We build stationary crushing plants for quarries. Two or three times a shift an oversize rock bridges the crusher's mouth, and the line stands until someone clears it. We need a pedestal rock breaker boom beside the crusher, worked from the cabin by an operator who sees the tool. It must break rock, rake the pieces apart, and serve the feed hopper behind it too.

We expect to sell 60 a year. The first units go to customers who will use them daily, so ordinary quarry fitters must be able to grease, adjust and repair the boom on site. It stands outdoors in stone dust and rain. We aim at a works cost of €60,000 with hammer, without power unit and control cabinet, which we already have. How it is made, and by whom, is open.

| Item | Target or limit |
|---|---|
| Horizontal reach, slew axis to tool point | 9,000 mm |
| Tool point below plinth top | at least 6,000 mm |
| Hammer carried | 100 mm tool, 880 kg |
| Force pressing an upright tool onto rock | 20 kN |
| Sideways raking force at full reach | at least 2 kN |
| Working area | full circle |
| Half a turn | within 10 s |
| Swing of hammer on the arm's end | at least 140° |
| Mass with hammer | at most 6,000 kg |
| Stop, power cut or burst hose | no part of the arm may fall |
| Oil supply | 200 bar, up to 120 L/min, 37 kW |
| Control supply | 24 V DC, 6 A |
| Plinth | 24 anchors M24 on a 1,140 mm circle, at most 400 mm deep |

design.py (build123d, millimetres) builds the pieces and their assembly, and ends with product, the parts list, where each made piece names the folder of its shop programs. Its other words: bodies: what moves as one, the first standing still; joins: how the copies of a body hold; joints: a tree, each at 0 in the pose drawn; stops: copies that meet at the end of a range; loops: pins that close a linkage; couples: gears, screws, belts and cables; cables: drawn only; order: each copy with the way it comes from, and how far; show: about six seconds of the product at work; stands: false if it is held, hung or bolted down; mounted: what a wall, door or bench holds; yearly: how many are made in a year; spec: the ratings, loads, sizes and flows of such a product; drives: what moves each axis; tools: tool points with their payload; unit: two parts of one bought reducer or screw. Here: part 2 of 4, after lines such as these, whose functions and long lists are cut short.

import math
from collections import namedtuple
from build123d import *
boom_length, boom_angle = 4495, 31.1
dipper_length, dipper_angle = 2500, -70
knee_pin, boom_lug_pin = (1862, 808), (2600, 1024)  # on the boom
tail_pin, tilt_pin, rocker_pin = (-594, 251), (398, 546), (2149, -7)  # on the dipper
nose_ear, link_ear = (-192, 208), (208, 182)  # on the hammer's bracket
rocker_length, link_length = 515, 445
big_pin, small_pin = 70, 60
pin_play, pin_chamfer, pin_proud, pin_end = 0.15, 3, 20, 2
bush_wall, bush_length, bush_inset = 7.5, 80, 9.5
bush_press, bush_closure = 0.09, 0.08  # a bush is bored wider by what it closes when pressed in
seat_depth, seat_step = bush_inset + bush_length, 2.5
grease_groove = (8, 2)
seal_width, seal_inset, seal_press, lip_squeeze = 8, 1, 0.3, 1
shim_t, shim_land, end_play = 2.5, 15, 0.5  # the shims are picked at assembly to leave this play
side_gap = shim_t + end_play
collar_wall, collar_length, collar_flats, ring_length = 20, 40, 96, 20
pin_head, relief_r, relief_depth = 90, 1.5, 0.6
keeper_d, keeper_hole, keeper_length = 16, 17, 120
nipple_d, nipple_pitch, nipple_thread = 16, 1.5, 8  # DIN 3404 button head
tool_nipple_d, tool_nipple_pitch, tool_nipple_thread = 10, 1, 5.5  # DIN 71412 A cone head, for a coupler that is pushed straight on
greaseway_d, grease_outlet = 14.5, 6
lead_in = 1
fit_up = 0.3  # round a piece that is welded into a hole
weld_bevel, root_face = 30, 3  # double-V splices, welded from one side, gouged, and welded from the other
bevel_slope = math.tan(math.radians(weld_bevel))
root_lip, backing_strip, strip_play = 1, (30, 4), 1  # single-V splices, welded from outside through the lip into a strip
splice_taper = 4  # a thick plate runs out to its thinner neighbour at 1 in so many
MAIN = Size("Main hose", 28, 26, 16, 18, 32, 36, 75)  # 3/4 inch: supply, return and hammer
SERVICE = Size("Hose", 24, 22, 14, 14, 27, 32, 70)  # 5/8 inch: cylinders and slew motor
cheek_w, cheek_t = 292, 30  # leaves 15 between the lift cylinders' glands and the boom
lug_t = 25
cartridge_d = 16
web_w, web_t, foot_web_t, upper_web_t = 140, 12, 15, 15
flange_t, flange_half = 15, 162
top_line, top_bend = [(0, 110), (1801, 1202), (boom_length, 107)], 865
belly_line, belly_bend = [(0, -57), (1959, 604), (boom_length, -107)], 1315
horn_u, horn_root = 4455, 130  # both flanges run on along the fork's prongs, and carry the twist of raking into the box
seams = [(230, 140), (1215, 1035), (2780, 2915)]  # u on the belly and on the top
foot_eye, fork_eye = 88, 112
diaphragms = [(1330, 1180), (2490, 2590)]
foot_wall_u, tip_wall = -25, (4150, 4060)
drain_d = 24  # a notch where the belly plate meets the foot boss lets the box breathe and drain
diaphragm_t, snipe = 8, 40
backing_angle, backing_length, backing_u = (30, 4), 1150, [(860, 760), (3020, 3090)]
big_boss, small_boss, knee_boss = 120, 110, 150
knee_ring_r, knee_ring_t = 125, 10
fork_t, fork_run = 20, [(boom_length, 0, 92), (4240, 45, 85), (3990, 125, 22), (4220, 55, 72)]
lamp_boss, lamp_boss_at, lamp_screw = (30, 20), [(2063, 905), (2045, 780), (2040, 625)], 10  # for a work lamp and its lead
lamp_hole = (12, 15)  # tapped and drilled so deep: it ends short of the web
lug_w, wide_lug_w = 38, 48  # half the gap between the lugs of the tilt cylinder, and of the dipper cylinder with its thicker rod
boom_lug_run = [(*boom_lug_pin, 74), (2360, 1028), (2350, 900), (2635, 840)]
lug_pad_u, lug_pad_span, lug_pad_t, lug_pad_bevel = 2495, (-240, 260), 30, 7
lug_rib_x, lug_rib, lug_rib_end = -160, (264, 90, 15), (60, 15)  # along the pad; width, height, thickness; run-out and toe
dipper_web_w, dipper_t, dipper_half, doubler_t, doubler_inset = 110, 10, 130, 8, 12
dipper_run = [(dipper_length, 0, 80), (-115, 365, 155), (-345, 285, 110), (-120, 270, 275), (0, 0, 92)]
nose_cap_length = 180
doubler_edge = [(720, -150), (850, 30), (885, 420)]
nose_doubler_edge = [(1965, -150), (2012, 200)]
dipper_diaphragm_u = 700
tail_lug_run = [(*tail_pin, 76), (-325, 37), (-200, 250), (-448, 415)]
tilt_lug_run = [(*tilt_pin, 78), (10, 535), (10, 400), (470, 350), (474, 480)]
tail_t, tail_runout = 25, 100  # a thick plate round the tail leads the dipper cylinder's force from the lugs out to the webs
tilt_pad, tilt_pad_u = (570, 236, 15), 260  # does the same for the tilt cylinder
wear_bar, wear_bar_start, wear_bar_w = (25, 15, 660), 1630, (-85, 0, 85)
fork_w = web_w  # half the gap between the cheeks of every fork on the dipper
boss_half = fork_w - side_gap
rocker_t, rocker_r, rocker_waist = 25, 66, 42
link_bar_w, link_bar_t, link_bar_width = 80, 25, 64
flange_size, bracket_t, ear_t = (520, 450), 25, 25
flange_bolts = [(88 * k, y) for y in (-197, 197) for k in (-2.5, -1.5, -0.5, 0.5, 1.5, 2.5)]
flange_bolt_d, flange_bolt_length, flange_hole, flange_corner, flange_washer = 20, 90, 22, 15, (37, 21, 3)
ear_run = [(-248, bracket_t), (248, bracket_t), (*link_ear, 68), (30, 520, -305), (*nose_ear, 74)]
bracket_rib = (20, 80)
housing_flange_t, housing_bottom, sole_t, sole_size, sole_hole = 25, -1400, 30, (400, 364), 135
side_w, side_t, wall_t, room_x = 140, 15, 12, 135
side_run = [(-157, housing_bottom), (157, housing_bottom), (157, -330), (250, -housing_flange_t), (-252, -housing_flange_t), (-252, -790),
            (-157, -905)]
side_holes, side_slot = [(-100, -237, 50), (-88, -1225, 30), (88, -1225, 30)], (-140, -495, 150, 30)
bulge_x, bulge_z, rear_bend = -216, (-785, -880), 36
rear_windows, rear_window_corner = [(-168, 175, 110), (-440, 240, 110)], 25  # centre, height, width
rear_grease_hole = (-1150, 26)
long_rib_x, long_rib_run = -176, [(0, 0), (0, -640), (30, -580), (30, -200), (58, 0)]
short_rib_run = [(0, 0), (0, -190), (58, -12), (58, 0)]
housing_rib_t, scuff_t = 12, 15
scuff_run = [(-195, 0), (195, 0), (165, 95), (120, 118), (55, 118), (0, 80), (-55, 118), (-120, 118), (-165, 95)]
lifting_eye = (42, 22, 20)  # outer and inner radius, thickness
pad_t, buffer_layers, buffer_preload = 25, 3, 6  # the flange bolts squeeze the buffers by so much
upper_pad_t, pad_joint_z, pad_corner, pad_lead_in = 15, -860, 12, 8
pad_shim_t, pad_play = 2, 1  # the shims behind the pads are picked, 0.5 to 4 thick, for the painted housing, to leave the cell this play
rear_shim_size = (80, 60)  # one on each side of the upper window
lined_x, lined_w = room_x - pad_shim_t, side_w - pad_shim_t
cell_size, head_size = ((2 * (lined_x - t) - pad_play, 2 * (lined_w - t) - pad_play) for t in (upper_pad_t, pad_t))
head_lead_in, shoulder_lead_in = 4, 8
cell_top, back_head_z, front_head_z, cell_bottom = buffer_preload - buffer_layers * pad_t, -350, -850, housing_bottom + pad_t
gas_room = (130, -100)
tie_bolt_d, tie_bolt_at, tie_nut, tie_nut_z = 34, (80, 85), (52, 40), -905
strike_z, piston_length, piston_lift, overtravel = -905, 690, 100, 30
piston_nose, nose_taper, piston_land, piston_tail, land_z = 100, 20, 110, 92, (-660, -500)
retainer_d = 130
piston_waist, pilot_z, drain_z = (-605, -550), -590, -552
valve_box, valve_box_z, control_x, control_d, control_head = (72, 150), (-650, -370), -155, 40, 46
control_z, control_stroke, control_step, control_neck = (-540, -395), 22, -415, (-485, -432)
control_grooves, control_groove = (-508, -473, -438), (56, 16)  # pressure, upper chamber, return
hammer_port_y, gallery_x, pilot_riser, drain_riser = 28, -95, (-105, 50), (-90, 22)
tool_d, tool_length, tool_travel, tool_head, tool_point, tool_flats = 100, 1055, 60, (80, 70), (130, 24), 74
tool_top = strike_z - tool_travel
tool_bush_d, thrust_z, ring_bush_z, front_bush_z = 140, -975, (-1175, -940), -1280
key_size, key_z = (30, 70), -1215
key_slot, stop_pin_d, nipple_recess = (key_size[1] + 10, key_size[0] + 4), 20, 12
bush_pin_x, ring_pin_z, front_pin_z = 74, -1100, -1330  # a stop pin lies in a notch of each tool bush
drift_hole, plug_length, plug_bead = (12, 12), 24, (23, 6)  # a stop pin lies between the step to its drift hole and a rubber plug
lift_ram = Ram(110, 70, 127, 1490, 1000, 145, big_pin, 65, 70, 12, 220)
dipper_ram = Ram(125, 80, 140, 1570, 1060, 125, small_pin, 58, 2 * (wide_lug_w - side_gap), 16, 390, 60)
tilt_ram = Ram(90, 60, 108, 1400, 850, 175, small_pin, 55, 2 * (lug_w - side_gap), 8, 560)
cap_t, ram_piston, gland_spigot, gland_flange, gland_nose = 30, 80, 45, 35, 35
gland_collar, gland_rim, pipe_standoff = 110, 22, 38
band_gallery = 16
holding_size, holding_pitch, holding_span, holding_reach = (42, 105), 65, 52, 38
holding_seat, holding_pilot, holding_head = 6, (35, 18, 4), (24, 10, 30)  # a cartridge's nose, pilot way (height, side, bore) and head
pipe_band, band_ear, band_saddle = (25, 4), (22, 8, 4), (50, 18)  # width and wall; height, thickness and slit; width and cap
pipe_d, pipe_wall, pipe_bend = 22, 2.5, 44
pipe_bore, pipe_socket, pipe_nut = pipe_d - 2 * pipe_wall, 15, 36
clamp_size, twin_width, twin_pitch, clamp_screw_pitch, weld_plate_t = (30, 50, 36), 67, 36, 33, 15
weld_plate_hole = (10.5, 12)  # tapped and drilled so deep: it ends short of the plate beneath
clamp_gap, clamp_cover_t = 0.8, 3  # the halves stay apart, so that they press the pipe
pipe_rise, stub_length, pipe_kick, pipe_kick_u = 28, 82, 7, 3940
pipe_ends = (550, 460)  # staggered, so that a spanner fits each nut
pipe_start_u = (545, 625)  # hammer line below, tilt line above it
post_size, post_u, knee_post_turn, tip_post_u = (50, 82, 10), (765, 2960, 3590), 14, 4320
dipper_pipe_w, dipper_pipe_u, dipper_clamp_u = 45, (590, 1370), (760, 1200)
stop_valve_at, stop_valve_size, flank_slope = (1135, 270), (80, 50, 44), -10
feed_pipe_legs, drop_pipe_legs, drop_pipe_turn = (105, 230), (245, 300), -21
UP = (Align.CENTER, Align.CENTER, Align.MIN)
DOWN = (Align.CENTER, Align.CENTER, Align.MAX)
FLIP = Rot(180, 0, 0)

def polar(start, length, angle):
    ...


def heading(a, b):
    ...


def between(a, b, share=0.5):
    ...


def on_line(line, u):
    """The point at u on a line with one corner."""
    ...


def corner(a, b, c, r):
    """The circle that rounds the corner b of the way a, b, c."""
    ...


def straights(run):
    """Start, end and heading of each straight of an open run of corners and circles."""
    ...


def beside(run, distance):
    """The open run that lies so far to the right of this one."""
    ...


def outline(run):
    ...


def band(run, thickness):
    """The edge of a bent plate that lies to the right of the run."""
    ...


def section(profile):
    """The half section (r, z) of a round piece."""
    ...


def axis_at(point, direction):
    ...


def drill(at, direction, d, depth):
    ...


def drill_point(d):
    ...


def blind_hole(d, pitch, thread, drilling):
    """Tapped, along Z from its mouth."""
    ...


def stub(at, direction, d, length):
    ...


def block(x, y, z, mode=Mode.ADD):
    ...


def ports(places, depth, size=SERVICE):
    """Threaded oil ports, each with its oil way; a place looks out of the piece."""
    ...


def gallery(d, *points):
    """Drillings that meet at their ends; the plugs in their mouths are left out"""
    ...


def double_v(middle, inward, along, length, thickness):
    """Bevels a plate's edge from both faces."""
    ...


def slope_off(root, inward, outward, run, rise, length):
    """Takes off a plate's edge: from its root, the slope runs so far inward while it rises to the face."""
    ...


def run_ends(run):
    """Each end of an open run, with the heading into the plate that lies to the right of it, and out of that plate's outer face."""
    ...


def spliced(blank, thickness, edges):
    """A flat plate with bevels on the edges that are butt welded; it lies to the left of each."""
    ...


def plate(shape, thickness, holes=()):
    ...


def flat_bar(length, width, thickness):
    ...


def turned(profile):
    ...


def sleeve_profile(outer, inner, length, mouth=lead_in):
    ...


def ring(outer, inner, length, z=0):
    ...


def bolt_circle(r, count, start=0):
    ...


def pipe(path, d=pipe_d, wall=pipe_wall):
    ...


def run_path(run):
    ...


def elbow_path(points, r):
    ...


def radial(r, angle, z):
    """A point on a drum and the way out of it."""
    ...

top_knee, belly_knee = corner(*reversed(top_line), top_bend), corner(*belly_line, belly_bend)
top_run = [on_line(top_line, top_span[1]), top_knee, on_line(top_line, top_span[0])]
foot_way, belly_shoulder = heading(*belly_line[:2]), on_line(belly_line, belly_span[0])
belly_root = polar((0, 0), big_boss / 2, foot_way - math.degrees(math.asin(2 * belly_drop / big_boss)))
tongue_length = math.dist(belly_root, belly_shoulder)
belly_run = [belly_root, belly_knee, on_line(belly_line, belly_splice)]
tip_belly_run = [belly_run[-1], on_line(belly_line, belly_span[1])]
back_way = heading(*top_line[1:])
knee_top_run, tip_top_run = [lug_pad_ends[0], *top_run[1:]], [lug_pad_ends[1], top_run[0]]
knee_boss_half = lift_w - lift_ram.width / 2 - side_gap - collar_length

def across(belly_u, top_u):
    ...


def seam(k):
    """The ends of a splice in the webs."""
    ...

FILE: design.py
def web_splices(k):
    """The spliced edges of the k-th web from the foot."""
    return [seam(n)[::-1] for n in [k - 1] if n >= 0] + [seam(n) for n in [k] if n < len(seams)]


def make_foot_web():
    blank = plate(outline([(0, 0, foot_eye), belly_shoulder, *seam(0), top_run[-1]]), foot_web_t, [(0, 0, big_boss + fit_up)])
    return spliced(blank, foot_web_t, web_splices(0))


def make_lower_web():
    return spliced(plate(outline([*seam(1), *reversed(seam(0))]), web_t), web_t, web_splices(1))


def make_knee_web():
    start, end = seam(1), seam(2)
    blank = plate(outline([start[0], belly_knee, *end, top_knee, start[1]]), web_t, [(*knee_pin, knee_boss + fit_up)])
    return spliced(blank, web_t, web_splices(2))


def make_upper_web():
    """Beyond the tip wall it runs on as one prong of the fork."""
    (belly, top), (belly_horn, top_horn) = seam(2), across(horn_u, horn_u)
    blank = plate(outline([belly, belly_horn, (boom_length, 0, fork_eye - 12), top_horn, top]), upper_web_t, [(boom_length, 0, big_pin)])
    return spliced(blank, upper_web_t, web_splices(3))


def make_boom_top_plate():
    with BuildPart() as part:
        extrude(band(knee_top_run, flange_t), 2 * flange_half, dir=(0, 0, 1))
        double_v((*polar(knee_top_run[0], flange_t / 2, back_way + 90), flange_half), polar((0, 0), -1, back_way), (0, 0, 1), 2 * flange_half, flange_t)
    return part.part


def forked_flange(run, line):
    """A round throat for the dipper leaves a horn on each prong."""
    length, horn = math.dist(*run), math.dist(run[1], on_line(line, horn_u))
    with BuildSketch() as shape:
        with Locations((horn / 2, 0)):
            Rectangle(length + horn, 2 * flange_half)
        with Locations((length / 2 + horn, 0)):
            RectangleRounded(2 * horn, 2 * web_w, horn_root, mode=Mode.SUBTRACT)
    return plate(shape.sketch, flange_t)


tip_top_splice = [(-math.dist(*tip_top_run) / 2, y) for y in (flange_half, -flange_half)]


def make_tip_top_plate():
    return spliced(forked_flange(tip_top_run, top_line), flange_t, [tip_top_splice])


def make_boom_belly_plate():
    """Its tongue runs on between the webs, and is welded to the foot boss"""
    along = heading(*tip_belly_run)
    with BuildPart() as part:
        extrude(band(belly_run, flange_t), 2 * flange_half, dir=(0, 0, 1))
        with Locations(Pos(*belly_root, flange_half) * Rot(0, 0, foot_way)):
            for w in ((-flange_half, -web_w), (web_w, flange_half)):
                block((0, tongue_length), (-flange_t, 0), w, Mode.SUBTRACT)
            drill((0, 0, 0), (0, -1, 0), drain_d, flange_t)
        double_v((*polar(belly_run[-1], flange_t / 2, along - 90), flange_half), polar((0, 0), -1, along), (0, 0, 1), 2 * flange_half, flange_t)
    return part.part


tip_belly_splice = [(-math.dist(*tip_belly_run) / 2, y) for y in (flange_half, -flange_half)]


def make_tip_belly_plate():
    return spliced(forked_flange(tip_belly_run, belly_line), flange_t, [tip_belly_splice])


def bulkhead(belly, top, belly_way, top_way):
    """Place and height of a plate that stands across a box, its corners just on the belly and top plates."""
    up = heading(belly, top)
    low, high = (diaphragm_t / 2 / abs(math.tan(math.radians(up - along))) for along in (belly_way, top_way))
    height = math.dist(belly, top) - low - high
    return Pos(*polar(belly, low + height / 2, up)) * Rot(0, 0, up) * Rot(90, 0, 0) * Pos(0, 0, -diaphragm_t / 2), height


def boom_bulkhead(belly_u, top_u):
    leg = slice(0, 2) if belly_u < belly_line[1][0] else slice(1, 3)
    return bulkhead(*across(belly_u, top_u), heading(*belly_line[leg]), heading(*top_line[leg]))


def diaphragm(height, width, cut=0, vent=10):
    """The cut corners let the backing angles pass; the vent lets the box breathe and drain toward its foot."""
    with BuildSketch() as shape:
        Rectangle(height, width)
        if cut:
            chamfer(shape.vertices(), cut)
    return plate(shape.sketch, diaphragm_t, [(0, 0, vent)] if vent else [])


def make_lower_diaphragm():
    return diaphragm(boom_bulkhead(*diaphragms[0])[1], 2 * web_w, snipe)


def make_upper_diaphragm():
    return diaphragm(boom_bulkhead(*diaphragms[1])[1], 2 * web_w, snipe)


foot_wall_top = on_line(top_line, foot_wall_u)
foot_wall_way = heading((0, 0), foot_wall_top)
foot_bulkhead = bulkhead(polar((0, 0), big_boss / 2, foot_wall_way), foot_wall_top, foot_wall_way - 90, heading(*top_line[:2]))


def make_foot_wall():
    """Closes the box between the foot boss and the top plate."""
    return diaphragm(foot_bulkhead[1], 2 * web_w, vent=0)


def make_tip_wall():
    return diaphragm(boom_bulkhead(*tip_wall)[1], 2 * web_w, vent=0)


def make_backing_angle():
    leg, wall = backing_angle
    with BuildPart() as part:
        extrude(outline([(0, 0), (leg, 0), (leg, wall), (wall, wall), (wall, leg), (0, leg)]), backing_length / 2, both=True)
    return part.part


def boss(outer, pin_d, length):
    """A seat at each end for a bush and its dust seal; the shoulder between them, where there is room for one, stops the bushes."""
    seat = pin_d / 2 + bush_wall
    shoulder = [(seat, length - seat_depth), (seat - seat_step, length - seat_depth), (seat - seat_step, seat_depth), (seat, seat_depth)]
    profile = sleeve_profile(outer, 2 * seat, length)
    return turned(profile[:-1] + shoulder * (length > 2 * seat_depth) + profile[-1:])


foot_boss_half = cheek_w - side_gap


def make_foot_boss():
    return boss(big_boss, big_pin, 2 * foot_boss_half)


def make_knee_boss():
    return turned(sleeve_profile(knee_boss, big_pin, 2 * knee_boss_half))


def make_knee_ring():
    return ring(2 * knee_ring_r, knee_boss + fit_up, knee_ring_t)


def make_lamp_boss():
    with BuildPart() as part:
        Cylinder(lamp_boss[0] / 2, lamp_boss[1], align=UP)
        with Locations(Pos(0, 0, lamp_boss[1]) * FLIP):
            add(blind_hole(lamp_screw, 1.5, *lamp_hole), mode=Mode.SUBTRACT)
    return part.part


def make_fork_plate():
    return plate(outline(fork_run), fork_t, [(boom_length, 0, big_pin)])


def lug(run, pin_at, seat):
    """A lug for a cylinder, cut to the outside of the plate that it stands on."""
    with BuildSketch() as shape:
        add(outline(run))
        add(seat, mode=Mode.SUBTRACT)
    return plate(shape.sketch, lug_t, [(*pin_at, small_pin)])


def make_lug_pad():
    """Butt welded into the top flange. Its ends are tapered to the flange's thickness, and its sides bevelled to clear the pipes."""
    step, length = lug_pad_t - flange_t, lug_pad_span[1] - lug_pad_span[0]
    with BuildPart() as part:
        block(lug_pad_span, (-flange_half, flange_half), (0, lug_pad_t))
        for x, side in zip(lug_pad_span, (1, -1)):
            slope_off((x, 0, flange_t), (side, 0, 0), (0, 0, 1), splice_taper * step, step, length)
            slope_off((0, -side * flange_half, lug_pad_t - lug_pad_bevel), (0, side, 0), (0, 0, 1), lug_pad_bevel, lug_pad_bevel, length)
            for face in (1, -1):
                slope_off((x, 0, (flange_t + face * root_face) / 2), (side, 0, 0), (0, 0, face), step * bevel_slope, step, length)
    return part.part


def make_lug_rib():
    """Its ends run out short of the webs."""
    (width, height, thickness), (run_out, toe) = lug_rib, lug_rib_end
    half = [(width / 2, 0), (width / 2, toe), (width / 2 - run_out, height)]
    return plate(outline(half + [(-x, y) for x, y in reversed(half)]), thickness)


def make_boom_lug():
    return lug(boom_lug_run, boom_lug_pin, outline([*beside(top_run, lug_pad_t), (boom_length / 2, 0)]))


# ======== Dipper

def dipper_outline(grown=0):
    return outline([(u, v, r + grown) for u, v, r in dipper_run])


dipper_top, dipper_heel, _, dipper_throat, dipper_belly = straights([*dipper_run, dipper_run[0]])
heel_seam = between(*dipper_heel[:2])
dipper_top_run = [polar(dipper_top[0], nose_cap_length, dipper_top[2]), dipper_run[1], heel_seam]
tail_run = [heel_seam, *dipper_run[2:4], polar(dipper_throat[0], tail_runout, dipper_throat[2])]
dipper_belly_run = [tail_run[-1], dipper_run[4], polar(dipper_belly[1], -nose_cap_length, dipper_belly[2])]
nose_cap_run = [dipper_belly_run[-1], dipper_run[0], dipper_top_run[0]]
strip_length = 2 * dipper_web_w - strip_play
dipper_holes = [(0, 0, big_boss + fit_up), (*rocker_pin, small_boss + fit_up), (dipper_length, 0, small_boss + fit_up)]
dipper_bulkhead = bulkhead(*(between(a, b, (dipper_diaphragm_u - a[0]) / (b[0] - a[0])) for a, b, _ in (dipper_belly, dipper_top)), dipper_belly[2],
                           dipper_top[2])


def make_dipper_web():
    return plate(dipper_outline(), dipper_t, dipper_holes)


def dipper_flange(run, thickness=dipper_t):
    """Each end has half of a single V; a thick plate is tapered to its neighbour first."""
    with BuildPart() as part:
        extrude(band(run, thickness), 2 * dipper_half, dir=(0, 0, 1))
        for end, inward, outward in run_ends(run):
            for root, slope in [(dipper_t, splice_taper)] * (thickness > dipper_t) + [(root_lip, bevel_slope)]:
                rise = thickness - root
                slope_off(polar(end, root, outward), polar((0, 0), 1, inward), polar((0, 0), 1, outward), slope * rise, rise, 3 * dipper_half)
    return part.part


def make_dipper_top_plate():
    return dipper_flange(dipper_top_run)


def make_dipper_belly_plate():
    return dipper_flange(dipper_belly_run)


def make_nose_cap():
    return dipper_flange(nose_cap_run)


def make_backing_strip():
    """Lies between the webs under a splice of the flanges, tacked to the plate that goes on first."""
    return flat_bar(*backing_strip, strip_length)


def make_dipper_diaphragm():
    return diaphragm(dipper_bulkhead[1], 2 * dipper_web_w)


def make_heel_doubler():
    low, middle, high = doubler_edge
    with BuildSketch() as shape:
        add(dipper_outline(-doubler_inset))
        add(outline([(dipper_length + 200, low[1]), (dipper_length + 200, high[1]), high, corner(high, middle, low, 300), low]), mode=Mode.SUBTRACT)
    return plate(shape.sketch, doubler_t, dipper_holes[:1])


def make_nose_doubler():
    low, high = nose_doubler_edge
    with BuildSketch() as shape:
        add(dipper_outline(-doubler_inset))
        add(outline([low, (dipper_length + 200, low[1]), (dipper_length + 200, high[1]), high]), mode=Mode.INTERSECT)
    return plate(shape.sketch, doubler_t, dipper_holes[1:])


def make_pivot_boss():
    return boss(big_boss, big_pin, 2 * boss_half)


def make_nose_boss():
    return boss(small_boss, small_pin, 2 * boss_half)


def make_tail_plate():
    return dipper_flange(tail_run, tail_t)


def make_tilt_pad():
    with BuildSketch() as shape:
        RectangleRounded(*tilt_pad[:2], 30)
    return plate(shape.sketch, tilt_pad[2])


def make_tail_lug():
    return lug(tail_lug_run, tail_pin, dipper_outline(tail_t))


def make_tilt_lug():
    return lug(tilt_lug_run, tilt_pin, dipper_outline(dipper_t + tilt_pad[2]))


def make_wear_bar():
    return flat_bar(*wear_bar)


# ======== Linkage and bracket

def make_rocker():
    with BuildSketch() as shape:
        with Locations((0, 0), (rocker_length, 0)):
            Circle(rocker_r)
        Rectangle(rocker_length, 2 * rocker_waist, align=(Align.MIN, Align.CENTER))
        fillet(shape.vertices().filter_by(lambda p: abs(abs(p.Y) - rocker_waist) < 0.1), 40)
    return plate(shape.sketch, rocker_t, [(0, 0, small_pin), (rocker_length, 0, small_pin)])


link_eye_length = boss_half - lug_w


def make_link_eye():
    """Sealed at both ends, so it has a grease nipple of its own."""
    with BuildPart() as part:
        add(boss(small_boss, small_pin, link_eye_length))
        drill((0, 0, link_eye_length / 2), (1, 0, 0), nipple_d, small_boss)
    return part.part


def make_link_bar():
    with BuildSketch() as shape:
        Rectangle(link_length, link_bar_width, align=(Align.MIN, Align.CENTER))
        with Locations((0, 0), (link_length, 0)):
            Circle((small_boss + fit_up) / 2, mode=Mode.SUBTRACT)
    return plate(shape.sketch, link_bar_t)


def flange_sketch():
    with BuildSketch() as shape:
        RectangleRounded(*flange_size, flange_corner)
    return shape.sketch


def make_bracket_plate():
    return plate(flange_sketch(), bracket_t, [(*at, flange_hole) for at in flange_bolts])


def make_bracket_ear():
    return plate(outline(ear_run), ear_t, [(*nose_ear, small_pin), (*link_ear, small_pin)])


def make_bracket_rib():
    return flat_bar(bracket_rib[1], 2 * fork_w, bracket_rib[0])


# ======== Pins, bushes and their keepers

# Each pin: diameter, w of its near and far end, w of its keeper bolts, w of its grease outlet, diameter of its head.
Pin = namedtuple("Pin", "d near far keepers grease head", defaults=(None, None))


def kept(d, outside, grease=None, head=None):
    """A pin through a fork with a collar on its far side."""
    return Pin(d, outside + pin_proud, -outside - collar_length - pin_end, [-outside - collar_length / 2], grease, head)


cheek_outside, fork_outside, ear_outside = cheek_w + cheek_t, web_w + upper_web_t + fork_t, fork_w + ear_t
lift_lug_w = cheek_w - 2 * side_gap - lift_ram.width - lug_t
pins = {
    "foot": kept(big_pin, cheek_outside, foot_boss_half - seat_depth - 12),
    "lift": Pin(big_pin, 5 - lift_lug_w, -cheek_outside - collar_length - pin_end, [-cheek_outside - collar_length / 2]),
    "knee": Pin(big_pin, cheek_w + collar_length + pin_end, -cheek_w - collar_length - pin_end,
                [side * (w + collar_length / 2) for w in (knee_boss_half, cheek_w) for side in (1, -1)]),
    "tip": kept(big_pin, fork_outside, 30),
    "cylinder": kept(small_pin, wide_lug_w + lug_t),
    "tilt": kept(small_pin, lug_w + lug_t),
    "bracket": kept(small_pin, ear_outside, 25),
    "rocker": kept(small_pin, ear_outside, 25, pin_head),
}


def pin_profile(pin):
    r = (pin.d - pin_play) / 2
    top = pin.head / 2 if pin.head else r
    head = [(r, pin.near - pin_proud), (top, pin.near - pin_proud)] if pin.head else []
    return [(0, pin.far), (r - pin_chamfer / 2, pin.far), (r, pin.far + pin_chamfer), *head, (top, pin.near - pin_chamfer),
            (top - pin_chamfer / 2, pin.near), (0, pin.near)]


def greaseway_depth(pin):
    return pin.near - pin.grease + grease_outlet


def pivot_pin(pin):
    with BuildPart() as part:
        revolve(section(pin_profile(pin)), Axis.Z)
        if pin.head:  # run-out for the grinding wheel
            with Locations((0, 0, pin.near - pin_proud - relief_r - 0.1)):
                Torus((pin.d - pin_play) / 2 - relief_depth + relief_r, relief_r, mode=Mode.SUBTRACT)
        for w in pin.keepers:
            drill((pin.d, 0, w), (-1, 0, 0), keeper_hole, 2 * pin.d)
        if pin.grease:
            floor, tapped = pin.near - greaseway_depth(pin), pin.near - nipple_thread - 4
            point = drill_point(greaseway_d)
            revolve(section([(0, floor - point), (greaseway_d / 2, floor), (greaseway_d / 2, tapped), (nipple_d / 2, tapped),
                             (nipple_d / 2, pin.near), (0, pin.near)]), Axis.Z, mode=Mode.SUBTRACT)
            drill((pin.d, 0, pin.grease), (-1, 0, 0), grease_outlet, 2 * pin.d)
    return part.part


def make_foot_pin():
    return pivot_pin(pins["foot"])


def make_lift_pin():
    return pivot_pin(pins["lift"])


def make_knee_pin():
    return pivot_pin(pins["knee"])


def make_tip_pin():
    return pivot_pin(pins["tip"])


def make_cylinder_pin():
    return pivot_pin(pins["cylinder"])


def make_tilt_pin():
    return pivot_pin(pins["tilt"])


def make_bracket_pin():
    return pivot_pin(pins["bracket"])


def make_rocker_pin():
    return pivot_pin(pins["rocker"])


def bush_sizes(d):
    """Outside and bore, as turned."""
    return d + 2 * bush_wall + bush_press, d + bush_closure


def bush(d, fed_from_outside=False):
    (outer, bore), (width, depth) = bush_sizes(d), grease_groove
    with BuildPart() as part:
        revolve(section(sleeve_profile(outer, bore, bush_length)), Axis.Z)
        drill((0, 0, (bush_length - width) / 2), (0, 0, 1), bore + 2 * depth, width)
        if fed_from_outside:
            add(ring(outer + depth, outer - 2 * depth, width, (bush_length - width) / 2), mode=Mode.SUBTRACT)
            drill((outer, 0, bush_length / 2), (-1, 0, 0), grease_outlet, 2 * outer)
    return part.part


def make_big_bush():
    return bush(big_pin)


def make_small_bush():
    return bush(small_pin, fed_from_outside=True)


def dust_seal(d):
    """Drawn as moulded: its rim is wider than its seat, and its lip narrower than the pin."""
    r, rim = (d - pin_play) / 2 - lip_squeeze, (d + seal_press) / 2 + bush_wall
    return turned([(r + 3, 0), (rim, 0), (rim, seal_width), (r + 4, seal_width), (r + 3, 4), (r + 1, seal_width), (r, seal_width)])


def make_big_dust_seal():
    return dust_seal(big_pin)


def make_small_dust_seal():
    return dust_seal(small_pin)


def make_big_shim():
    return ring(big_pin + 2 * shim_land + 10, big_pin + 1, shim_t)


def make_small_shim():
    return ring(small_pin + 2 * shim_land + 10, small_pin + 1, shim_t)


def collar(d):
    """Its two flats seat the keeper bolt's head and nut."""
    with BuildPart() as part:
        revolve(section(sleeve_profile(d + 2 * collar_wall, d, collar_length)), Axis.Z)
        Box(collar_flats, 2 * d, collar_length, align=UP, mode=Mode.INTERSECT)
        drill((d, 0, collar_length / 2), (-1, 0, 0), keeper_hole, 2 * d)
    return part.part


def make_big_collar():
    return collar(big_pin)


def make_end_collar():
    """Loose on the knee pin, outside the lift rod's eye."""
    return collar(big_pin)


def make_small_collar():
    return collar(small_pin)


def make_bracket_ring():
    return turned(sleeve_profile(small_pin + 2 * collar_wall, small_pin, ring_length))


def make_grease_nipple():
    with BuildPart() as part:
        revolve(section([(0, -nipple_thread), (nipple_d / 2, -nipple_thread), (nipple_d / 2, 4), (5, 4), (5, 8), (8, 8), (8, 10), (0, 11)]), Axis.Z)
        hexagon(17, 5)
    return part.part


def make_tool_nipple():
    with BuildPart() as part:
        revolve(section([(0, -tool_nipple_thread), (tool_nipple_d / 2, -tool_nipple_thread), (tool_nipple_d / 2, 3), (2.5, 5.5), (2.5, 7.5),
                         (3.25, 8.5), (3.25, 9.5), (2, 12), (0, 12)]), Axis.Z)
        hexagon(11, 3.5)
    return part.part


# ======== Hammer housing

rear_corners = [(bulge_x, -housing_flange_t), (bulge_x, bulge_z[0]), (-room_x, bulge_z[1]), (-room_x, housing_bottom)]
rear_run = [rear_corners[0], corner(*rear_corners[:3], rear_bend), corner(*rear_corners[1:], rear_bend + wall_t), rear_corners[3]]
key_y = (tool_flats + key_size[0]) / 2 + 0.2
front_length = -housing_flange_t - housing_bottom
pad_top = cell_top - pad_play / 2
lining_size = (2 * lined_x - pad_play, 2 * lined_w - pad_play)
tie_places = [(x * tie_bolt_at[0], y * tie_bolt_at[1]) for x in (-1, 1) for y in (-1, 1)]


def make_side_plate():
    with BuildSketch() as shape:
        add(outline(side_run))
        with Locations(side_slot[:2]):
            SlotOverall(*side_slot[2:], rotation=90, mode=Mode.SUBTRACT)
    return plate(shape.sketch, side_t, side_holes)


def make_front_plate():
    """The tool's keys are drifted out through its two slots."""
    with BuildSketch() as shape:
        Rectangle(front_length, 2 * side_w)
        with Locations(*[(key_z - housing_bottom - front_length / 2, y) for y in (-key_y, key_y)]):
            SlotOverall(*key_slot, mode=Mode.SUBTRACT)
    return plate(shape.sketch, wall_t)


def key_slots(middle):
    """In a sketch with the height along Y: the ways to the tool's keys and its grease nipple."""
    with Locations((middle - key_y, key_z), (middle + key_y, key_z)):
        SlotOverall(*key_slot, rotation=90, mode=Mode.SUBTRACT)
    with Locations((middle, rear_grease_hole[0])):
        Circle(rear_grease_hole[1] / 2, mode=Mode.SUBTRACT)


def make_rear_plate():
    with BuildPart() as part:
        extrude(band(rear_run, wall_t), 2 * side_w)
        with BuildSketch(Plane.ZY):
            Rectangle(2 * side_w, -housing_bottom, align=(Align.MIN, Align.MAX))
            for z, height, width in rear_windows:
                with Locations((side_w, z)):
                    RectangleRounded(width, height, rear_window_corner, mode=Mode.SUBTRACT)
            key_slots(side_w)
        extrude(amount=2 * room_x, mode=Mode.INTERSECT)
    return part.part


def make_housing_flange():
    with BuildSketch() as shape:
        add(flange_sketch())
        with Locations(((room_x + bulge_x) / 2, 0)):
            Rectangle(room_x - bulge_x, 2 * side_w, mode=Mode.SUBTRACT)
    return plate(shape.sketch, housing_flange_t, [(*at, flange_hole) for at in flange_bolts])


def make_sole_plate():
    with BuildSketch() as shape:
        RectangleRounded(*sole_size, flange_corner)
    return plate(shape.sketch, sole_t, [(0, 0, sole_hole)])


def make_scuff_plate():
    return plate(outline(scuff_run), scuff_t)


def make_long_rib():
    return plate(outline(long_rib_run), housing_rib_t)


def make_short_rib():
    return plate(outline(short_rib_run), housing_rib_t)


def make_lifting_eye():
    outer, inner, thickness = lifting_eye
    return plate(outline([(-outer + 4, 0), (outer - 4, 0), (0, outer + 2, outer)]), thickness, [(0, outer + 2, 2 * inner)])


def make_top_buffer():
    with BuildSketch() as shape:
        with Locations(((room_x + bulge_x) / 2, 0)):
            RectangleRounded(room_x - bulge_x - pad_play, 2 * side_w - pad_play, 10)
    return plate(shape.sketch, pad_t, [(*at, tie_nut[0] + 12) for at in tie_places])


def make_bottom_buffer():
    with BuildSketch() as shape:
        RectangleRounded(*head_size, 10)
    return plate(shape.sketch, pad_t, [(0, 0, sole_hole)])


def pad_sketch(width, low, high):
    with Locations((0, low)):
        Rectangle(width, high - low, align=(Align.CENTER, Align.MIN))


def side_lining(width, thickness):
    with BuildSketch() as shape:
        pad_sketch(width, housing_bottom, pad_joint_z)
    return plate(shape.sketch, thickness, side_holes[1:])


def end_lining(thickness):
    with BuildSketch() as shape:
        pad_sketch(lining_size[1], housing_bottom, pad_joint_z)
        key_slots(0)
    return plate(shape.sketch, thickness)


def upper_side_lining(thickness, notched=False):
    front, rear = lining_size[0] / 2, bulge_x + pad_shim_t + pad_play / 2
    notch, ledge = pad_corner - cell_size[0] / 2, pad_top - pad_t
    top_corner = [(notch, pad_top), (notch - pad_corner, ledge + pad_corner, -pad_corner), (rear, ledge)] if notched else [(rear, pad_top)]
    with BuildSketch() as shape:
        add(outline([(-front, pad_joint_z), (front, pad_joint_z), (front, pad_top), *top_corner, (rear, bulge_z[0] + 20)]))
        with Locations(side_slot[:2]):
            SlotOverall(*side_slot[2:], rotation=90, mode=Mode.SUBTRACT)
    return plate(shape.sketch, thickness, side_holes[:1])


def front_lining(width, thickness):
    with BuildSketch() as shape:
        pad_sketch(width, pad_joint_z, pad_top)
    return plate(shape.sketch, thickness)


def lower_pad(blank):
    """Its chamfer leads the front head in. It ends well under the cylinder's shoulder, so that the cell stands on the bottom buffer alone."""
    with BuildPart() as part:
        add(blank)
        chamfer(part.faces().sort_by(Axis.Z)[-1].edges().sort_by(Axis.Y)[-1], pad_lead_in)
    return part.part


def make_side_pad():
    return lower_pad(side_lining(head_size[0], pad_t))


def make_end_pad():
    return lower_pad(end_lining(pad_t))


def make_upper_side_pad():
    """Stands on the side pad and the end pads, and guides cylinder and back head; the rear pad lies in its notch."""
    return upper_side_lining(upper_pad_t, notched=True)


def make_front_pad():
    return front_lining(cell_size[1], upper_pad_t)


def make_rear_pad():
    """Between the back head and the rear plate."""
    half = lining_size[1] / 2
    with BuildPart() as part:
        block((bulge_x + pad_shim_t, upper_pad_t - lined_x), (-half, half), (0, pad_t))
    return part.part


def make_side_shim():
    return side_lining(lining_size[0], pad_shim_t)


def make_end_shim():
    return end_lining(pad_shim_t)


def make_upper_side_shim():
    return upper_side_lining(pad_shim_t)

def make_front_shim():
    return front_lining(lining_size[1], pad_shim_t)


def make_rear_shim():
    return flat_bar(*rear_shim_size, pad_shim_t)


# ======== Hammer cell

hammer_ports = [((-cell_size[0] / 2 - valve_box[0], side * hammer_port_y, z), (-1, 0, 0)) for side, z in zip((-1, 1), control_grooves[::2])]
tool_nipple = ((nipple_recess - head_size[0] / 2, 0, rear_grease_hole[0]), (-1, 0, 0))
stop_pin_places = [*(hole[:2] for hole in side_holes[1:]), (bush_pin_x, ring_pin_z), (bush_pin_x, front_pin_z)]
plug_w, stop_pin_length = head_size[1] / 2 - plug_length, head_size[1] - plug_length - drift_hole[1]
land_room = (land_z[0] - overtravel, land_z[1] + piston_lift)
cell_seal_z = [strike_z + nose_taper + piston_lift + z for z in (5, 29, 53)]  # the lifted piston still fills all three


def cell_block(size, low, high, lead=0):
    with BuildSketch(Plane.XY.offset(low)) as shape:
        Rectangle(*size)
        chamfer(shape.vertices(), 8)
    extrude(shape.sketch, high - low)
    for x, y in ((1, 0), (0, 1), (-1, 0), (0, -1)) if lead else ():
        slope_off((x * size[0] / 2, y * size[1] / 2, low + lead), (-x, -y, 0), (0, 0, -1), lead, lead, size[1])
    for at in tie_places:
        drill((*at, max(low, tie_nut_z - tie_nut[1] - 10)), (0, 0, 1), tie_bolt_d + 1, high - low)


def make_back_head():
    """Holds the nitrogen; its filling valve lies behind the round hole in the housing."""
    with BuildPart() as part:
        cell_block(cell_size, back_head_z, cell_top)
        drill((side_holes[0][0], -cell_size[1] / 2, side_holes[0][1]), (0, 1, 0), 34, 12)
        stub((side_holes[0][0], 1 - cell_size[1] / 2, side_holes[0][1]), (0, 1, 0), 22, 12)
        drill((0, 0, back_head_z), (0, 0, 1), gas_room[0], gas_room[1] - back_head_z)
    return part.part


def make_hammer_cylinder():
    """The lower chamber is always under pressure and lifts the piston. Near the top the piston uncovers the pilot groove, whose oil shifts the
    spool: the upper chamber changes from return to pressure. At the blow the piston's waist drains the pilot groove, and the spool goes back."""
    rear = -cell_size[0] / 2
    (low, high), (pressure_z, middle_z, return_z) = land_room, control_grooves
    lower_z, upper_z, floor, head_z = low + 18, high - 16, control_z[0] - control_stroke, control_z[1] + 5
    with BuildPart() as part:
        cell_block(cell_size, front_head_z, back_head_z, shoulder_lead_in)
        block((rear - valve_box[0], rear), (-valve_box[1] / 2, valve_box[1] / 2), valve_box_z)
        stub((side_slot[0], 0, side_slot[1]), (0, -1, 0), 22, valve_box[1] / 2 + 35)  # stroke adjuster
        drill((0, 0, front_head_z), (0, 0, 1), piston_nose + 0.1, low - front_head_z)
        drill((0, 0, low), (0, 0, 1), piston_land + 0.1, high - low)
        drill((0, 0, high), (0, 0, 1), retainer_d, back_head_z - high)
        for z in cell_seal_z:
            drill((0, 0, z), (0, 0, 1), piston_nose + 16, 14)
        for z, width in ((lower_z, 22), (pilot_z, 12), (drain_z, 12), (upper_z, 22)):
            drill((0, 0, z - width / 2), (0, 0, 1), piston_land + 16, width)
        # The spool's stepped bore, with its three grooves
        drill((control_x, 0, floor), (0, 0, 1), control_d, valve_box_z[1] - floor)
        drill((control_x, 0, return_z), (0, 0, 1), control_head, valve_box_z[1] - return_z)
        for z in control_grooves:
            drill((control_x, 0, z - control_groove[1] / 2), (0, 0, 1), *control_groove)
        ports(hammer_ports, control_x + valve_box[0] - rear + 10, MAIN)
        # Pressure to the lower chamber and under the spool; middle groove to the upper chamber; pilot to the spool's head; drain to the return
        gallery(MAIN.way - 1, (control_x, -hammer_port_y, pressure_z), (gallery_x, -hammer_port_y, pressure_z), (gallery_x, -hammer_port_y, lower_z),
                (0, 0, lower_z))
        gallery(8, (gallery_x, -hammer_port_y, floor - 2), (control_x, 0, floor - 2))
        gallery(control_groove[1] - 1, (control_x, 0, middle_z), (gallery_x, 0, middle_z), (gallery_x, 0, upper_z), (0, 0, upper_z))
        gallery(8, (0, 0, pilot_z), (*pilot_riser, pilot_z), (*pilot_riser, head_z), (control_x, 0, head_z))
        gallery(8, (0, 0, drain_z), (*drain_riser, drain_z), (*drain_riser, return_z), (control_x, hammer_port_y, return_z))
    return part.part


def make_control_spool():
    """Pressure under its foot holds it up, with the upper chamber open to the return; the pilot oil on its wider head drives it down."""
    r, head, neck, (low, high) = control_d / 2, control_head / 2, control_d / 2 - 7, control_z
    return turned([(0, low), (r, low), (r, control_neck[0]), (neck, control_neck[0]), (neck, control_neck[1]), (r, control_neck[1]), (r, control_step),
                   (head, control_step), (head, high), (0, high)])


def make_valve_cap():
    """Its nose stops the spool."""
    with BuildPart() as part:
        stub((0, 0, control_z[1]), (0, 0, 1), control_d / 2, 10)
        stub((0, 0, control_z[1] + 10), (0, 0, 1), control_head, valve_box_z[1] - control_z[1] - 10)
        hexagon(50, 18, valve_box_z[1])
    return part.part


def make_seal_retainer():
    with BuildPart() as part:
        stub((0, 0, land_room[1]), (0, 0, 1), retainer_d, back_head_z + 15 - land_room[1])
        drill((0, 0, land_room[1]), (0, 0, 1), piston_tail + 0.1, 100)
        for z in (10, 38):
            drill((0, 0, land_room[1] + z), (0, 0, 1), piston_tail + 16, 14)
    return part.part


def make_oil_seal():
    return ring(piston_nose + 16, piston_nose, 14)


def make_gas_seal():
    return ring(piston_tail + 16, piston_tail, 14)


def make_hammer_piston():
    nose, land, tail, (low, high), top = piston_nose / 2, piston_land / 2, piston_tail / 2, land_z, strike_z + piston_length
    return turned([(0, strike_z), (tool_head[0] / 2 - 2, strike_z), (tool_head[0] / 2 - 2, strike_z + 8), (nose, strike_z + nose_taper), (nose, low),
                   (land, low), (land, piston_waist[0]), (nose, piston_waist[0]), (nose, piston_waist[1]), (land, piston_waist[1]),
                   (land, high), (tail, high), (tail, top - 4), (tail - 4, top), (0, top)])


def stop_pin_hole(x, z):
    drill((x, -head_size[1] / 2, z), (0, 1, 0), stop_pin_d, plug_length + stop_pin_length)


def make_front_head():
    with BuildPart() as part:
        cell_block(head_size, cell_bottom, front_head_z, head_lead_in)
        drill((0, 0, cell_bottom), (0, 0, 1), tool_bush_d, ring_bush_z[1] - cell_bottom)
        drill((0, 0, cell_bottom), (0, 0, 1), piston_land + 10, front_head_z - cell_bottom)
        for x, y in tie_places:  # windows for the tie bolts' lower nuts
            with Locations((x + math.copysign(10, x), y + math.copysign(10, y), tie_nut_z)):
                Box(tie_nut[0] + 21, tie_nut[0] + 21, tie_nut[1] + 2, align=DOWN, mode=Mode.SUBTRACT)
        with BuildSketch(Plane.YZ):
            with Locations((-key_y, key_z), (key_y, key_z)):
                SlotOverall(key_size[1], key_size[0], rotation=90)
        extrude(amount=head_size[0], both=True, mode=Mode.SUBTRACT)
        for x, z in stop_pin_places:
            stop_pin_hole(x, z)
            drill((x, head_size[1] / 2, z), (0, -1, 0), *drift_hole)
            drill((x, -plug_w - (plug_length - plug_bead[1]) / 2, z), (0, -1, 0), *plug_bead)
        drill(*tool_nipple, rear_grease_hole[1], nipple_recess)
        drill(tool_nipple[0], (1, 0, 0), tool_nipple_d, tool_nipple_thread + 4)
        drill(tool_nipple[0], (1, 0, 0), grease_outlet, head_size[0] / 2)
    return part.part


def make_ring_bush():
    """Guides the tool's shank and takes the boom's thrust on its shoulder; a groove spreads the paste from the nipple round the tool."""
    inner, neck, (width, depth) = tool_d / 2 + 0.15, tool_head[0] / 2 + 1, grease_groove
    with BuildPart() as part:
        revolve(section([(inner, ring_bush_z[0]), (tool_bush_d / 2, ring_bush_z[0]), (tool_bush_d / 2, ring_bush_z[1]), (neck, ring_bush_z[1]),
                         (neck, thrust_z), (inner, thrust_z)]), Axis.Z)
        drill((0, 0, rear_grease_hole[0] - width / 2), (0, 0, 1), 2 * (inner + depth), width)
        drill((0, 0, rear_grease_hole[0]), (-1, 0, 0), grease_outlet, tool_bush_d)
        stop_pin_hole(bush_pin_x, ring_pin_z)
    return part.part


def make_front_bush():
    with BuildPart() as part:
        add(ring(tool_bush_d, tool_d + 0.3, front_bush_z - cell_bottom, cell_bottom))
        stop_pin_hole(bush_pin_x, front_pin_z)
    return part.part


def make_tool_key():
    with BuildPart() as part:
        with BuildSketch(Plane.YZ):
            SlotOverall(key_size[1], key_size[0], rotation=90)
        extrude(amount=side_holes[2][0] - stop_pin_d / 2, both=True)
    return part.part


def make_stop_pin():
    with BuildPart() as part:
        Cylinder(stop_pin_d / 2, stop_pin_length, align=DOWN)
    return part.part


def make_pin_plug():
    """Its bead sits in a groove of the front head."""
    with BuildPart() as part:
        Cylinder(stop_pin_d / 2, plug_length, align=UP)
        with Locations((0, 0, plug_length / 2)):
            Cylinder(plug_bead[0] / 2, plug_bead[1])
        chamfer(part.edges().filter_by(GeomType.CIRCLE).group_by(SortBy.RADIUS)[-1], lead_in)
    return part.part


def make_tie_bolt():
    top, low = cell_top + tie_nut[1], tie_nut_z - tie_nut[1]
    with BuildPart() as part:
        stub((0, 0, low), (0, 0, 1), tie_bolt_d, top + 10 - low)
        hexagon(*tie_nut, cell_top)
        with Locations((0, 0, low)):
            Box(tie_nut[0], tie_nut[0], tie_nut[1], align=UP)
    return part.part


def make_tool():
    """Moil point; the keys lie in its two flats."""
    r, head, tip = tool_d / 2, tool_head[0] / 2, tool_top - tool_length
    with BuildPart() as part:
        revolve(section([(0, tip), (tool_point[1] / 2, tip), (r, tip + tool_point[0]), (r, tool_top - tool_head[1]), (head, tool_top - tool_head[1]),
                         (head, tool_top - 4), (head - 4, tool_top), (0, tool_top)]), Axis.Z)
        with BuildSketch(Plane.YZ):
            with Locations((-key_y, key_z - tool_travel / 2 - 2), (key_y, key_z - tool_travel / 2 - 2)):
                SlotOverall(key_size[1] + tool_travel + 4, key_size[0] + 0.4, rotation=90)
        extrude(amount=tool_d, both=True, mode=Mode.SUBTRACT)
    return part.part


# ======== Cylinders: along Z from the base pin, which lies along Y

def gland_face(ram):
    return ram.floor + ram_piston + ram.stop_tube + ram.stroke


def pipe_r(ram):
    return ram.outer / 2 + pipe_standoff


def gland_screw_places(ram):
    return bolt_circle(ram.bore / 2 + gland_rim / 2 + 1, ram.screws, 180 / ram.screws)


def eye(ram, neck):
    """An eye with its grease nipple and a neck so far along Z."""
    stub((0, -ram.width / 2, 0), (0, 1, 0), 2 * ram.eye, ram.width)
    block((-0.7 * ram.eye, 0.7 * ram.eye), (-ram.width / 2, ram.width / 2), sorted((0, neck)))
    stub((0, 0, 0), (1, 0, 0), 10, ram.eye + 12)


def eye_bore(ram):
    drill((0, -ram.width, 0), (0, 1, 0), ram.pin + 2 * bush_wall, 2 * ram.width)


def port_block(ram, turn, z, toward):
    """Leads a pipe that comes along the barrel into the bore."""
    with Locations(Rot(0, 0, turn) * Pos(ram.bore / 2, 0, z)):
        Box(pipe_r(ram) + 18 - ram.bore / 2, 40, 50, align=(Align.MIN, Align.CENTER, Align.CENTER))
    drill(*radial(ram.bore / 2 - 5, turn, z), SERVICE.way + 2, pipe_r(ram) + 15 - ram.bore / 2)
    at = radial(pipe_r(ram), turn, z + 25 * toward)[0]
    drill(at, (0, 0, -toward), pipe_d, 12)
    drill(at, (0, 0, -toward), SERVICE.way - 1, 25)


def barrel(ram, pipe_turn, valve_turn=None):
    r, mouth, collar_r = ram.outer / 2, gland_face(ram) + gland_spigot, ram.bore / 2 + gland_rim
    with BuildPart() as part:
        eye(ram, ram.floor - cap_t)
        revolve(section([(0, ram.floor - cap_t), (r - 8, ram.floor - cap_t), (r, ram.floor - cap_t + 8), (r, mouth - gland_collar - 25),
                         (collar_r, mouth - gland_collar),
                         (collar_r, mouth), (0, mouth)]), Axis.Z)
        port_block(ram, pipe_turn, gland_face(ram) + 10, -1)
        if valve_turn is None:
            port_block(ram, pipe_turn, ram.floor + 8, 1)
        else:  # a band with a gallery leads the rod side's oil round to the holding valve's pad
            stub((0, 0, ram.band - 19), (0, 0, 1), ram.outer + 24, 38)
            with Locations(Rot(0, 0, valve_turn) * Pos(0, 0, ram.floor - 12)):
                Box(valve_pad(ram), 44, ram.band + 32 - ram.floor, align=(Align.MIN, Align.CENTER, Align.MIN))
            add(ring(ram.outer + 14, ram.outer + 2, band_gallery, ram.band - band_gallery / 2), mode=Mode.SUBTRACT)
            with Locations(Rot(0, 0, valve_turn)):
                for x, z in (((r + 4, r + 15), (ram.band - 6, ram.band + 6)),
                             ((r + 2, r + 15), (ram.band - holding_pitch - 6, ram.band - holding_pitch + 6)),
                             ((r + 1, r + 9), (ram.floor + 2, ram.band - holding_pitch)), ((0, r + 5), (ram.floor + 3, ram.floor + 14))):
                    block(x, (-9, 9), z, Mode.SUBTRACT)
            drill(*radial(r + 8, pipe_turn, ram.band), pipe_d, pipe_socket)
            drill(*radial(r + 4, pipe_turn, ram.band), SERVICE.way, pipe_socket)
        drill((0, 0, ram.floor), (0, 0, 1), ram.bore, mouth)
        eye_bore(ram)
        for at in gland_screw_places(ram):
            drill((*at, mouth), (0, 0, -1), 10, 22)
    return part.part


def gland(ram):
    face, bore, rod = gland_face(ram), ram.bore / 2, ram.rod / 2 + 0.05
    mouth = face + gland_spigot
    top = mouth + gland_flange
    with BuildPart() as part:
        revolve(section([(rod, face), (bore - 5, face), (bore - 5, face + 20), (bore, face + 20), (bore, mouth), (bore + gland_rim, mouth),
                         (bore + gland_rim, top),
                         (rod + 16, top), (rod + 16, top + gland_nose - 6), (rod + 11, top + gland_nose), (rod, top + gland_nose)]), Axis.Z)
        for z in rod_seal_z(ram):
            drill((0, 0, z), (0, 0, 1), ram.rod + 15, 11)
        for at in gland_screw_places(ram):  # its screws, M10 of grade 12.9
            stub((*at, mouth - 20), (0, 0, 1), 10, 20)
            stub((*at, top), (0, 0, 1), 16, 10)
            drill((*at, top + 4), (0, 0, 1), 8.5, 6)
    return part.part


def rod_seal_z(ram):
    """Buffer seal, rod seal and wiper."""
    return [gland_face(ram) + z for z in (45, 68, 99)]


# Rod, eye and piston are drawn from the rod's pin, toward -Z.
def neck_length(ram):
    return ram.closed - gland_face(ram) - gland_spigot - gland_flange - gland_nose - 5


def rod_eye(ram):
    with BuildPart() as part:
        eye(ram, -ram.eye - 10)
        stub((0, 0, -neck_length(ram)), (0, 0, 1), ram.width, neck_length(ram))
        eye_bore(ram)
    return part.part


def rod(ram):
    end, r = ram.floor - ram.closed, ram.rod / 2
    return turned([(0, end + 2), (r - 8, end + 2), (r - 8, end + ram_piston), (r, end + ram_piston), (r, -neck_length(ram)), (0, -neck_length(ram))])


def piston(ram):
    """With its locknut, in a recess; a stop tube keeps it away from the gland, so that the long rod stays guided."""
    end = ram.floor - ram.closed
    with BuildPart() as part:
        stub((0, 0, end), (0, 0, 1), ram.bore - 0.2, ram_piston)
        drill((0, 0, end), (0, 0, 1), ram.bore - 14, 24)
        hexagon(ram.rod + 3, 22, end + 2)
        drill((0, 0, end), (0, 0, 1), ram.rod - 16, ram_piston)
        if ram.stop_tube:
            add(ring(ram.rod + 20, ram.rod, ram.stop_tube, end + ram_piston))
        for z in piston_ring_z(ram):
            add(piston_ring(ram).moved(Pos(0, 0, z)), mode=Mode.SUBTRACT)
    return part.part


def piston_ring_z(ram):
    """A wear ring on each side of the piston's seal."""
    return [ram.floor - ram.closed + z for z in (28, 45, 62)]


def piston_ring(ram):
    return ring(ram.bore, ram.bore - 10, 12)


def rod_seal(ram):
    return ring(ram.rod + 15, ram.rod, 11)


def barrel_pipe(ram):
    return pipe(elbow_path([(pipe_r(ram), 0, gland_face(ram) - 3), (pipe_r(ram), 0, ram.band), (ram.outer / 2 + 8, 0, ram.band)], pipe_d))


def valve_pad(ram):
    return ram.outer / 2 + 14


def cartridge_seats(ram):
    """Of a holding valve on the +X side of its barrel, each over its opening in the pad: base side, rod side."""
    return [((valve_pad(ram) + holding_size[0], 0, z), (1, 0, 0)) for z in (ram.band - holding_pitch, ram.band)]


def valve_ports(ram, sideways):
    """For the hoses: base side, rod side."""
    height, length = holding_size
    if sideways:
        return [((x, y, z + side * holding_reach), out) for ((x, y, z), out), side in zip(cartridge_seats(ram), (-1, 1))]
    return [((valve_pad(ram) + height / 2, y, ram.band + 20 - length), (0, 0, -1)) for y in (-holding_span / 2, holding_span / 2)]


def holding_valve(ram, sideways):
    """Double: a cartridge shuts each side of the piston, and a pilot way from the other side's hose opens it."""
    x, (height, length), (pilot_h, pilot_side, pilot_d) = valve_pad(ram), holding_size, holding_pilot
    inlets, seats = valve_ports(ram, sideways), cartridge_seats(ram)
    span = (inlets[0][0][2] - 18, inlets[1][0][2] + 18) if sideways else (inlets[0][0][2], inlets[0][0][2] + length)
    half, middle = 26 if sideways else holding_span / 2 + 18, x + height / 2 - 3 * sideways
    with BuildPart() as part:
        block((x, x + height), (-half, half), span)
        for (inlet, out), (seat, _), (other, _), side in zip(inlets, seats, reversed(seats), (-1, 1)):
            floor = (middle, *inlet[1:]) if sideways else (middle, inlet[1], seat[2])
            ports([(inlet, out)], math.dist(inlet, floor) + SERVICE.way / 2)
            gallery(SERVICE.way - 2, floor, (middle, 0, seat[2]))
            drill(seat, (-1, 0, 0), cartridge_d, height - holding_seat)
            drill(seat, (-1, 0, 0), SERVICE.way - 2, height)
            y = side * pilot_side if sideways else inlet[1]
            detour = [(middle, y, floor[2]), (middle, y, other[2])] if sideways else [(x + pilot_h, y, seat[2])]
            gallery(pilot_d, floor, *detour, (x + pilot_h, y, other[2]), (x + pilot_h, 0, other[2]))
    return part.part


def make_holding_cartridge():
    """Counterbalance valve, set to the relief pressure: oil passes it freely toward the piston, and back only when its pilot opens it.
    Its poppet, check valve and spring are left out"""
    flats, hexagon_h, head_h = holding_head
    with BuildPart() as part:
        stub((0, 0, 0), (0, 0, -1), cartridge_d, holding_size[0] - holding_seat)
        hexagon(flats, hexagon_h)
        stub((0, 0, 0), (0, 0, 1), flats - 6, head_h)
    return part.part


def band_screws(ram):
    return [((pipe_r(ram), y, 0), (1, 0, 0)) for y in clamp_screws]


def pipe_saddle(ram):
    """A slit band round the barrel, with the bolt that draws it tight and a saddle for the pipe."""
    (width, wall), (ear_h, ear_t, slit), r = pipe_band, band_ear, ram.outer / 2
    with BuildPart() as part:
        Cylinder(r + wall, width)
        block((0, pipe_r(ram) - clamp_gap / 2), (-band_saddle[0] / 2, band_saddle[0] / 2), (-width / 2, width / 2))
        block((-r - wall - ear_h, 0), (-slit / 2 - ear_t, slit / 2 + ear_t), (-width / 2, width / 2))
        block((-r - wall - ear_h, 0), (-slit / 2, slit / 2), (-width / 2, width / 2), Mode.SUBTRACT)
        Hole(r)
        drill((pipe_r(ram), 0, -width), (0, 0, 1), pipe_d, 2 * width)
        for at, _ in band_screws(ram):
            drill(at, (-1, 0, 0), 6, 14)
        for side in (-1, 1):
            with Locations(axis_at((-r - wall - ear_h / 2, side * (slit / 2 + ear_t), 0), (0, side, 0))):
                add(hex_bolt(8, slit + ear_t))
    return part.part


def pipe_cap(ram):
    """With its two screws."""
    width, (across, top) = pipe_band[0], band_saddle
    with BuildPart() as part:
        block((pipe_r(ram) + clamp_gap / 2, pipe_r(ram) + top), (-across / 2, across / 2), (-width / 2, width / 2))
        drill((pipe_r(ram), 0, -width), (0, 0, 1), pipe_d, 2 * width)
        for at, out in band_screws(ram):
            with Locations(axis_at(at, out) * Pos(0, 0, top)):
                add(cap_screw(6, top + 12))
    return part.part


lift_pipe_turn, dipper_pipe_turn, dipper_valve_turn, tilt_pipe_turn = 180, -120, -62, 60
tilt_pipe_z, tilt_pipe_w, tilt_pipe_end = (395, 430), 172, 25
tilt_ports = [((tilt_pipe_end, side * tilt_pipe_w, z), (-1, 0, 0)) for side, z in zip((-1, 1), tilt_pipe_z)]


def tilt_pipe(k):
    """From the holding valve to a hose: base side, rod side."""
    (x, y, z), (rise, start, mouth) = tilt_ports[k][0], valve_ports(tilt_ram, False)[k][0]
    return pipe(elbow_path([(rise, start, mouth + SERVICE.thread), (rise, start, z), (rise, y, z), (x, y, z)], 1.5 * pipe_d))


def make_lift_barrel():
    return barrel(lift_ram, lift_pipe_turn, 0)


def make_dipper_barrel():
    return barrel(dipper_ram, dipper_pipe_turn, dipper_valve_turn)


def make_tilt_barrel():
    return barrel(tilt_ram, tilt_pipe_turn, 0)


def make_lift_valve():
    return holding_valve(lift_ram, True)


def make_dipper_valve():
    return holding_valve(dipper_ram, False)


def make_tilt_valve():
    return holding_valve(tilt_ram, False)


def make_tilt_base_pipe():
    return tilt_pipe(0)


def make_tilt_head_pipe():
    return tilt_pipe(1)


def eye_bush(ram):
    return ring(ram.pin + 2 * bush_wall, ram.pin, ram.width, -ram.width / 2)


# ======== Pipes, clamps and hose ends

twin_rise = pipe_rise + twin_pitch / 2


def boom_pipe_run(start_u, rise, end_u=None, tip_length=None):
    """From a stub that stands off the boom's back, along the top plate and, without an end, over the knee to the tip."""
    lower, upper, out = heading(*top_line[:2]), heading(*top_line[1:]), flange_t + rise
    root = polar(on_line(top_line, start_u), out, lower + 90)
    mouth = polar(root, stub_length, lower + 90)
    start = [mouth, corner(mouth, root, polar(root, 1, lower), pipe_bend)]
    if end_u:
        return [*start, polar(on_line(top_line, end_u), out, lower + 90)]
    kick = polar(polar(on_line(top_line, pipe_kick_u), out, upper + 90), (twin_rise - rise) * math.tan(math.radians(pipe_kick / 2)), upper)
    end = polar(kick, tip_length, upper + pipe_kick)
    return [*start, (*top_knee[:2], -top_bend - out), corner(polar(kick, -1, upper), kick, end, pipe_bend), end]


hammer_pipe_run = boom_pipe_run(pipe_start_u[0], pipe_rise, tip_length=pipe_ends[0])
tilt_pipe_run = boom_pipe_run(pipe_start_u[1], pipe_rise + twin_pitch, tip_length=pipe_ends[1])
dipper_pipe_run = boom_pipe_run(dipper_pipe_u[0], weld_plate_t + clamp_size[2] / 2, dipper_pipe_u[1])
valve_half = stop_valve_size[0] / 2 - pipe_socket
feed_corner = polar(stop_valve_at, -valve_half - feed_pipe_legs[1], flank_slope)
feed_ends = polar(feed_corner, feed_pipe_legs[0], flank_slope - 90), polar(stop_valve_at, -valve_half, flank_slope)
feed_pipe_run = [feed_ends[0], corner(feed_ends[0], feed_corner, feed_ends[1], pipe_bend), feed_ends[1]]
drop_corner = polar(stop_valve_at, valve_half + drop_pipe_legs[0], flank_slope)
drop_ends = polar(stop_valve_at, valve_half, flank_slope), polar(drop_corner, drop_pipe_legs[1], flank_slope + drop_pipe_turn)
drop_pipe_run = [drop_ends[0], corner(drop_ends[0], drop_corner, drop_ends[1], pipe_bend), drop_ends[1]]


def make_hammer_pipe():
    return pipe(run_path(hammer_pipe_run))


def make_tilt_pipe():
    return pipe(run_path(tilt_pipe_run))


def make_dipper_pipe():
    return pipe(run_path(dipper_pipe_run))


def make_feed_pipe():
    return pipe(run_path(feed_pipe_run))


def make_drop_pipe():
    return pipe(run_path(drop_pipe_run))


tip_post_rise = twin_rise + (tip_post_u - pipe_kick_u) / math.cos(math.radians(heading(*top_line[1:]))) * math.tan(math.radians(pipe_kick))


def post(rise):
    """Carries a twin clamp whose screw lies so high over the top plate."""
    width, top = post_size[0] / 2, rise + post_size[1] - twin_rise
    return plate(outline([(-width, 0), (width, 0), (width - 8, top - 8, 8), (8 - width, top - 8, 8)]), post_size[2], [(0, rise, 8)])


def make_pipe_post():
    return post(twin_rise)


def make_tip_post():
    return post(tip_post_rise)


def clamp(width, bores, screws, screw_d):
    """One half; the other lies on it, turned over."""
    with BuildPart() as part:
        Box(clamp_size[0], width, (clamp_size[2] - clamp_gap) / 2, align=UP)
        for y in bores:
            drill((-clamp_size[0], y, clamp_size[2] / 2), (1, 0, 0), pipe_d, 2 * clamp_size[0])
        for y in screws:
            drill((0, y, 0), (0, 0, 1), screw_d + 0.6, clamp_size[2])
    return part.part


clamp_screws = (-clamp_screw_pitch / 2, clamp_screw_pitch / 2)


def make_twin_clamp():
    return clamp(twin_width, (-twin_pitch / 2, twin_pitch / 2), [0], 8)


def make_pipe_clamp():
    return clamp(clamp_size[1], [0], clamp_screws, 6)


def clamp_cover(width, screws, screw_d):
    """Spreads the screws' force over the plastic."""
    with BuildSketch() as shape:
        RectangleRounded(clamp_size[0], width, 3)
    return plate(shape.sketch, clamp_cover_t, [(0, y, screw_d + 0.6) for y in screws])


def make_twin_cover():
    return clamp_cover(twin_width, [0], 8)


def make_clamp_cover():
    return clamp_cover(clamp_size[1], clamp_screws, 6)


def make_weld_plate():
    with BuildPart() as part:
        with BuildSketch():
            RectangleRounded(clamp_size[0], clamp_screw_pitch + 20, 4)
        extrude(amount=weld_plate_t)
        with Locations(*[Pos(0, y, weld_plate_t) * FLIP for y in clamp_screws]):
            add(blind_hole(6, 1, *weld_plate_hole), mode=Mode.SUBTRACT)
    return part.part
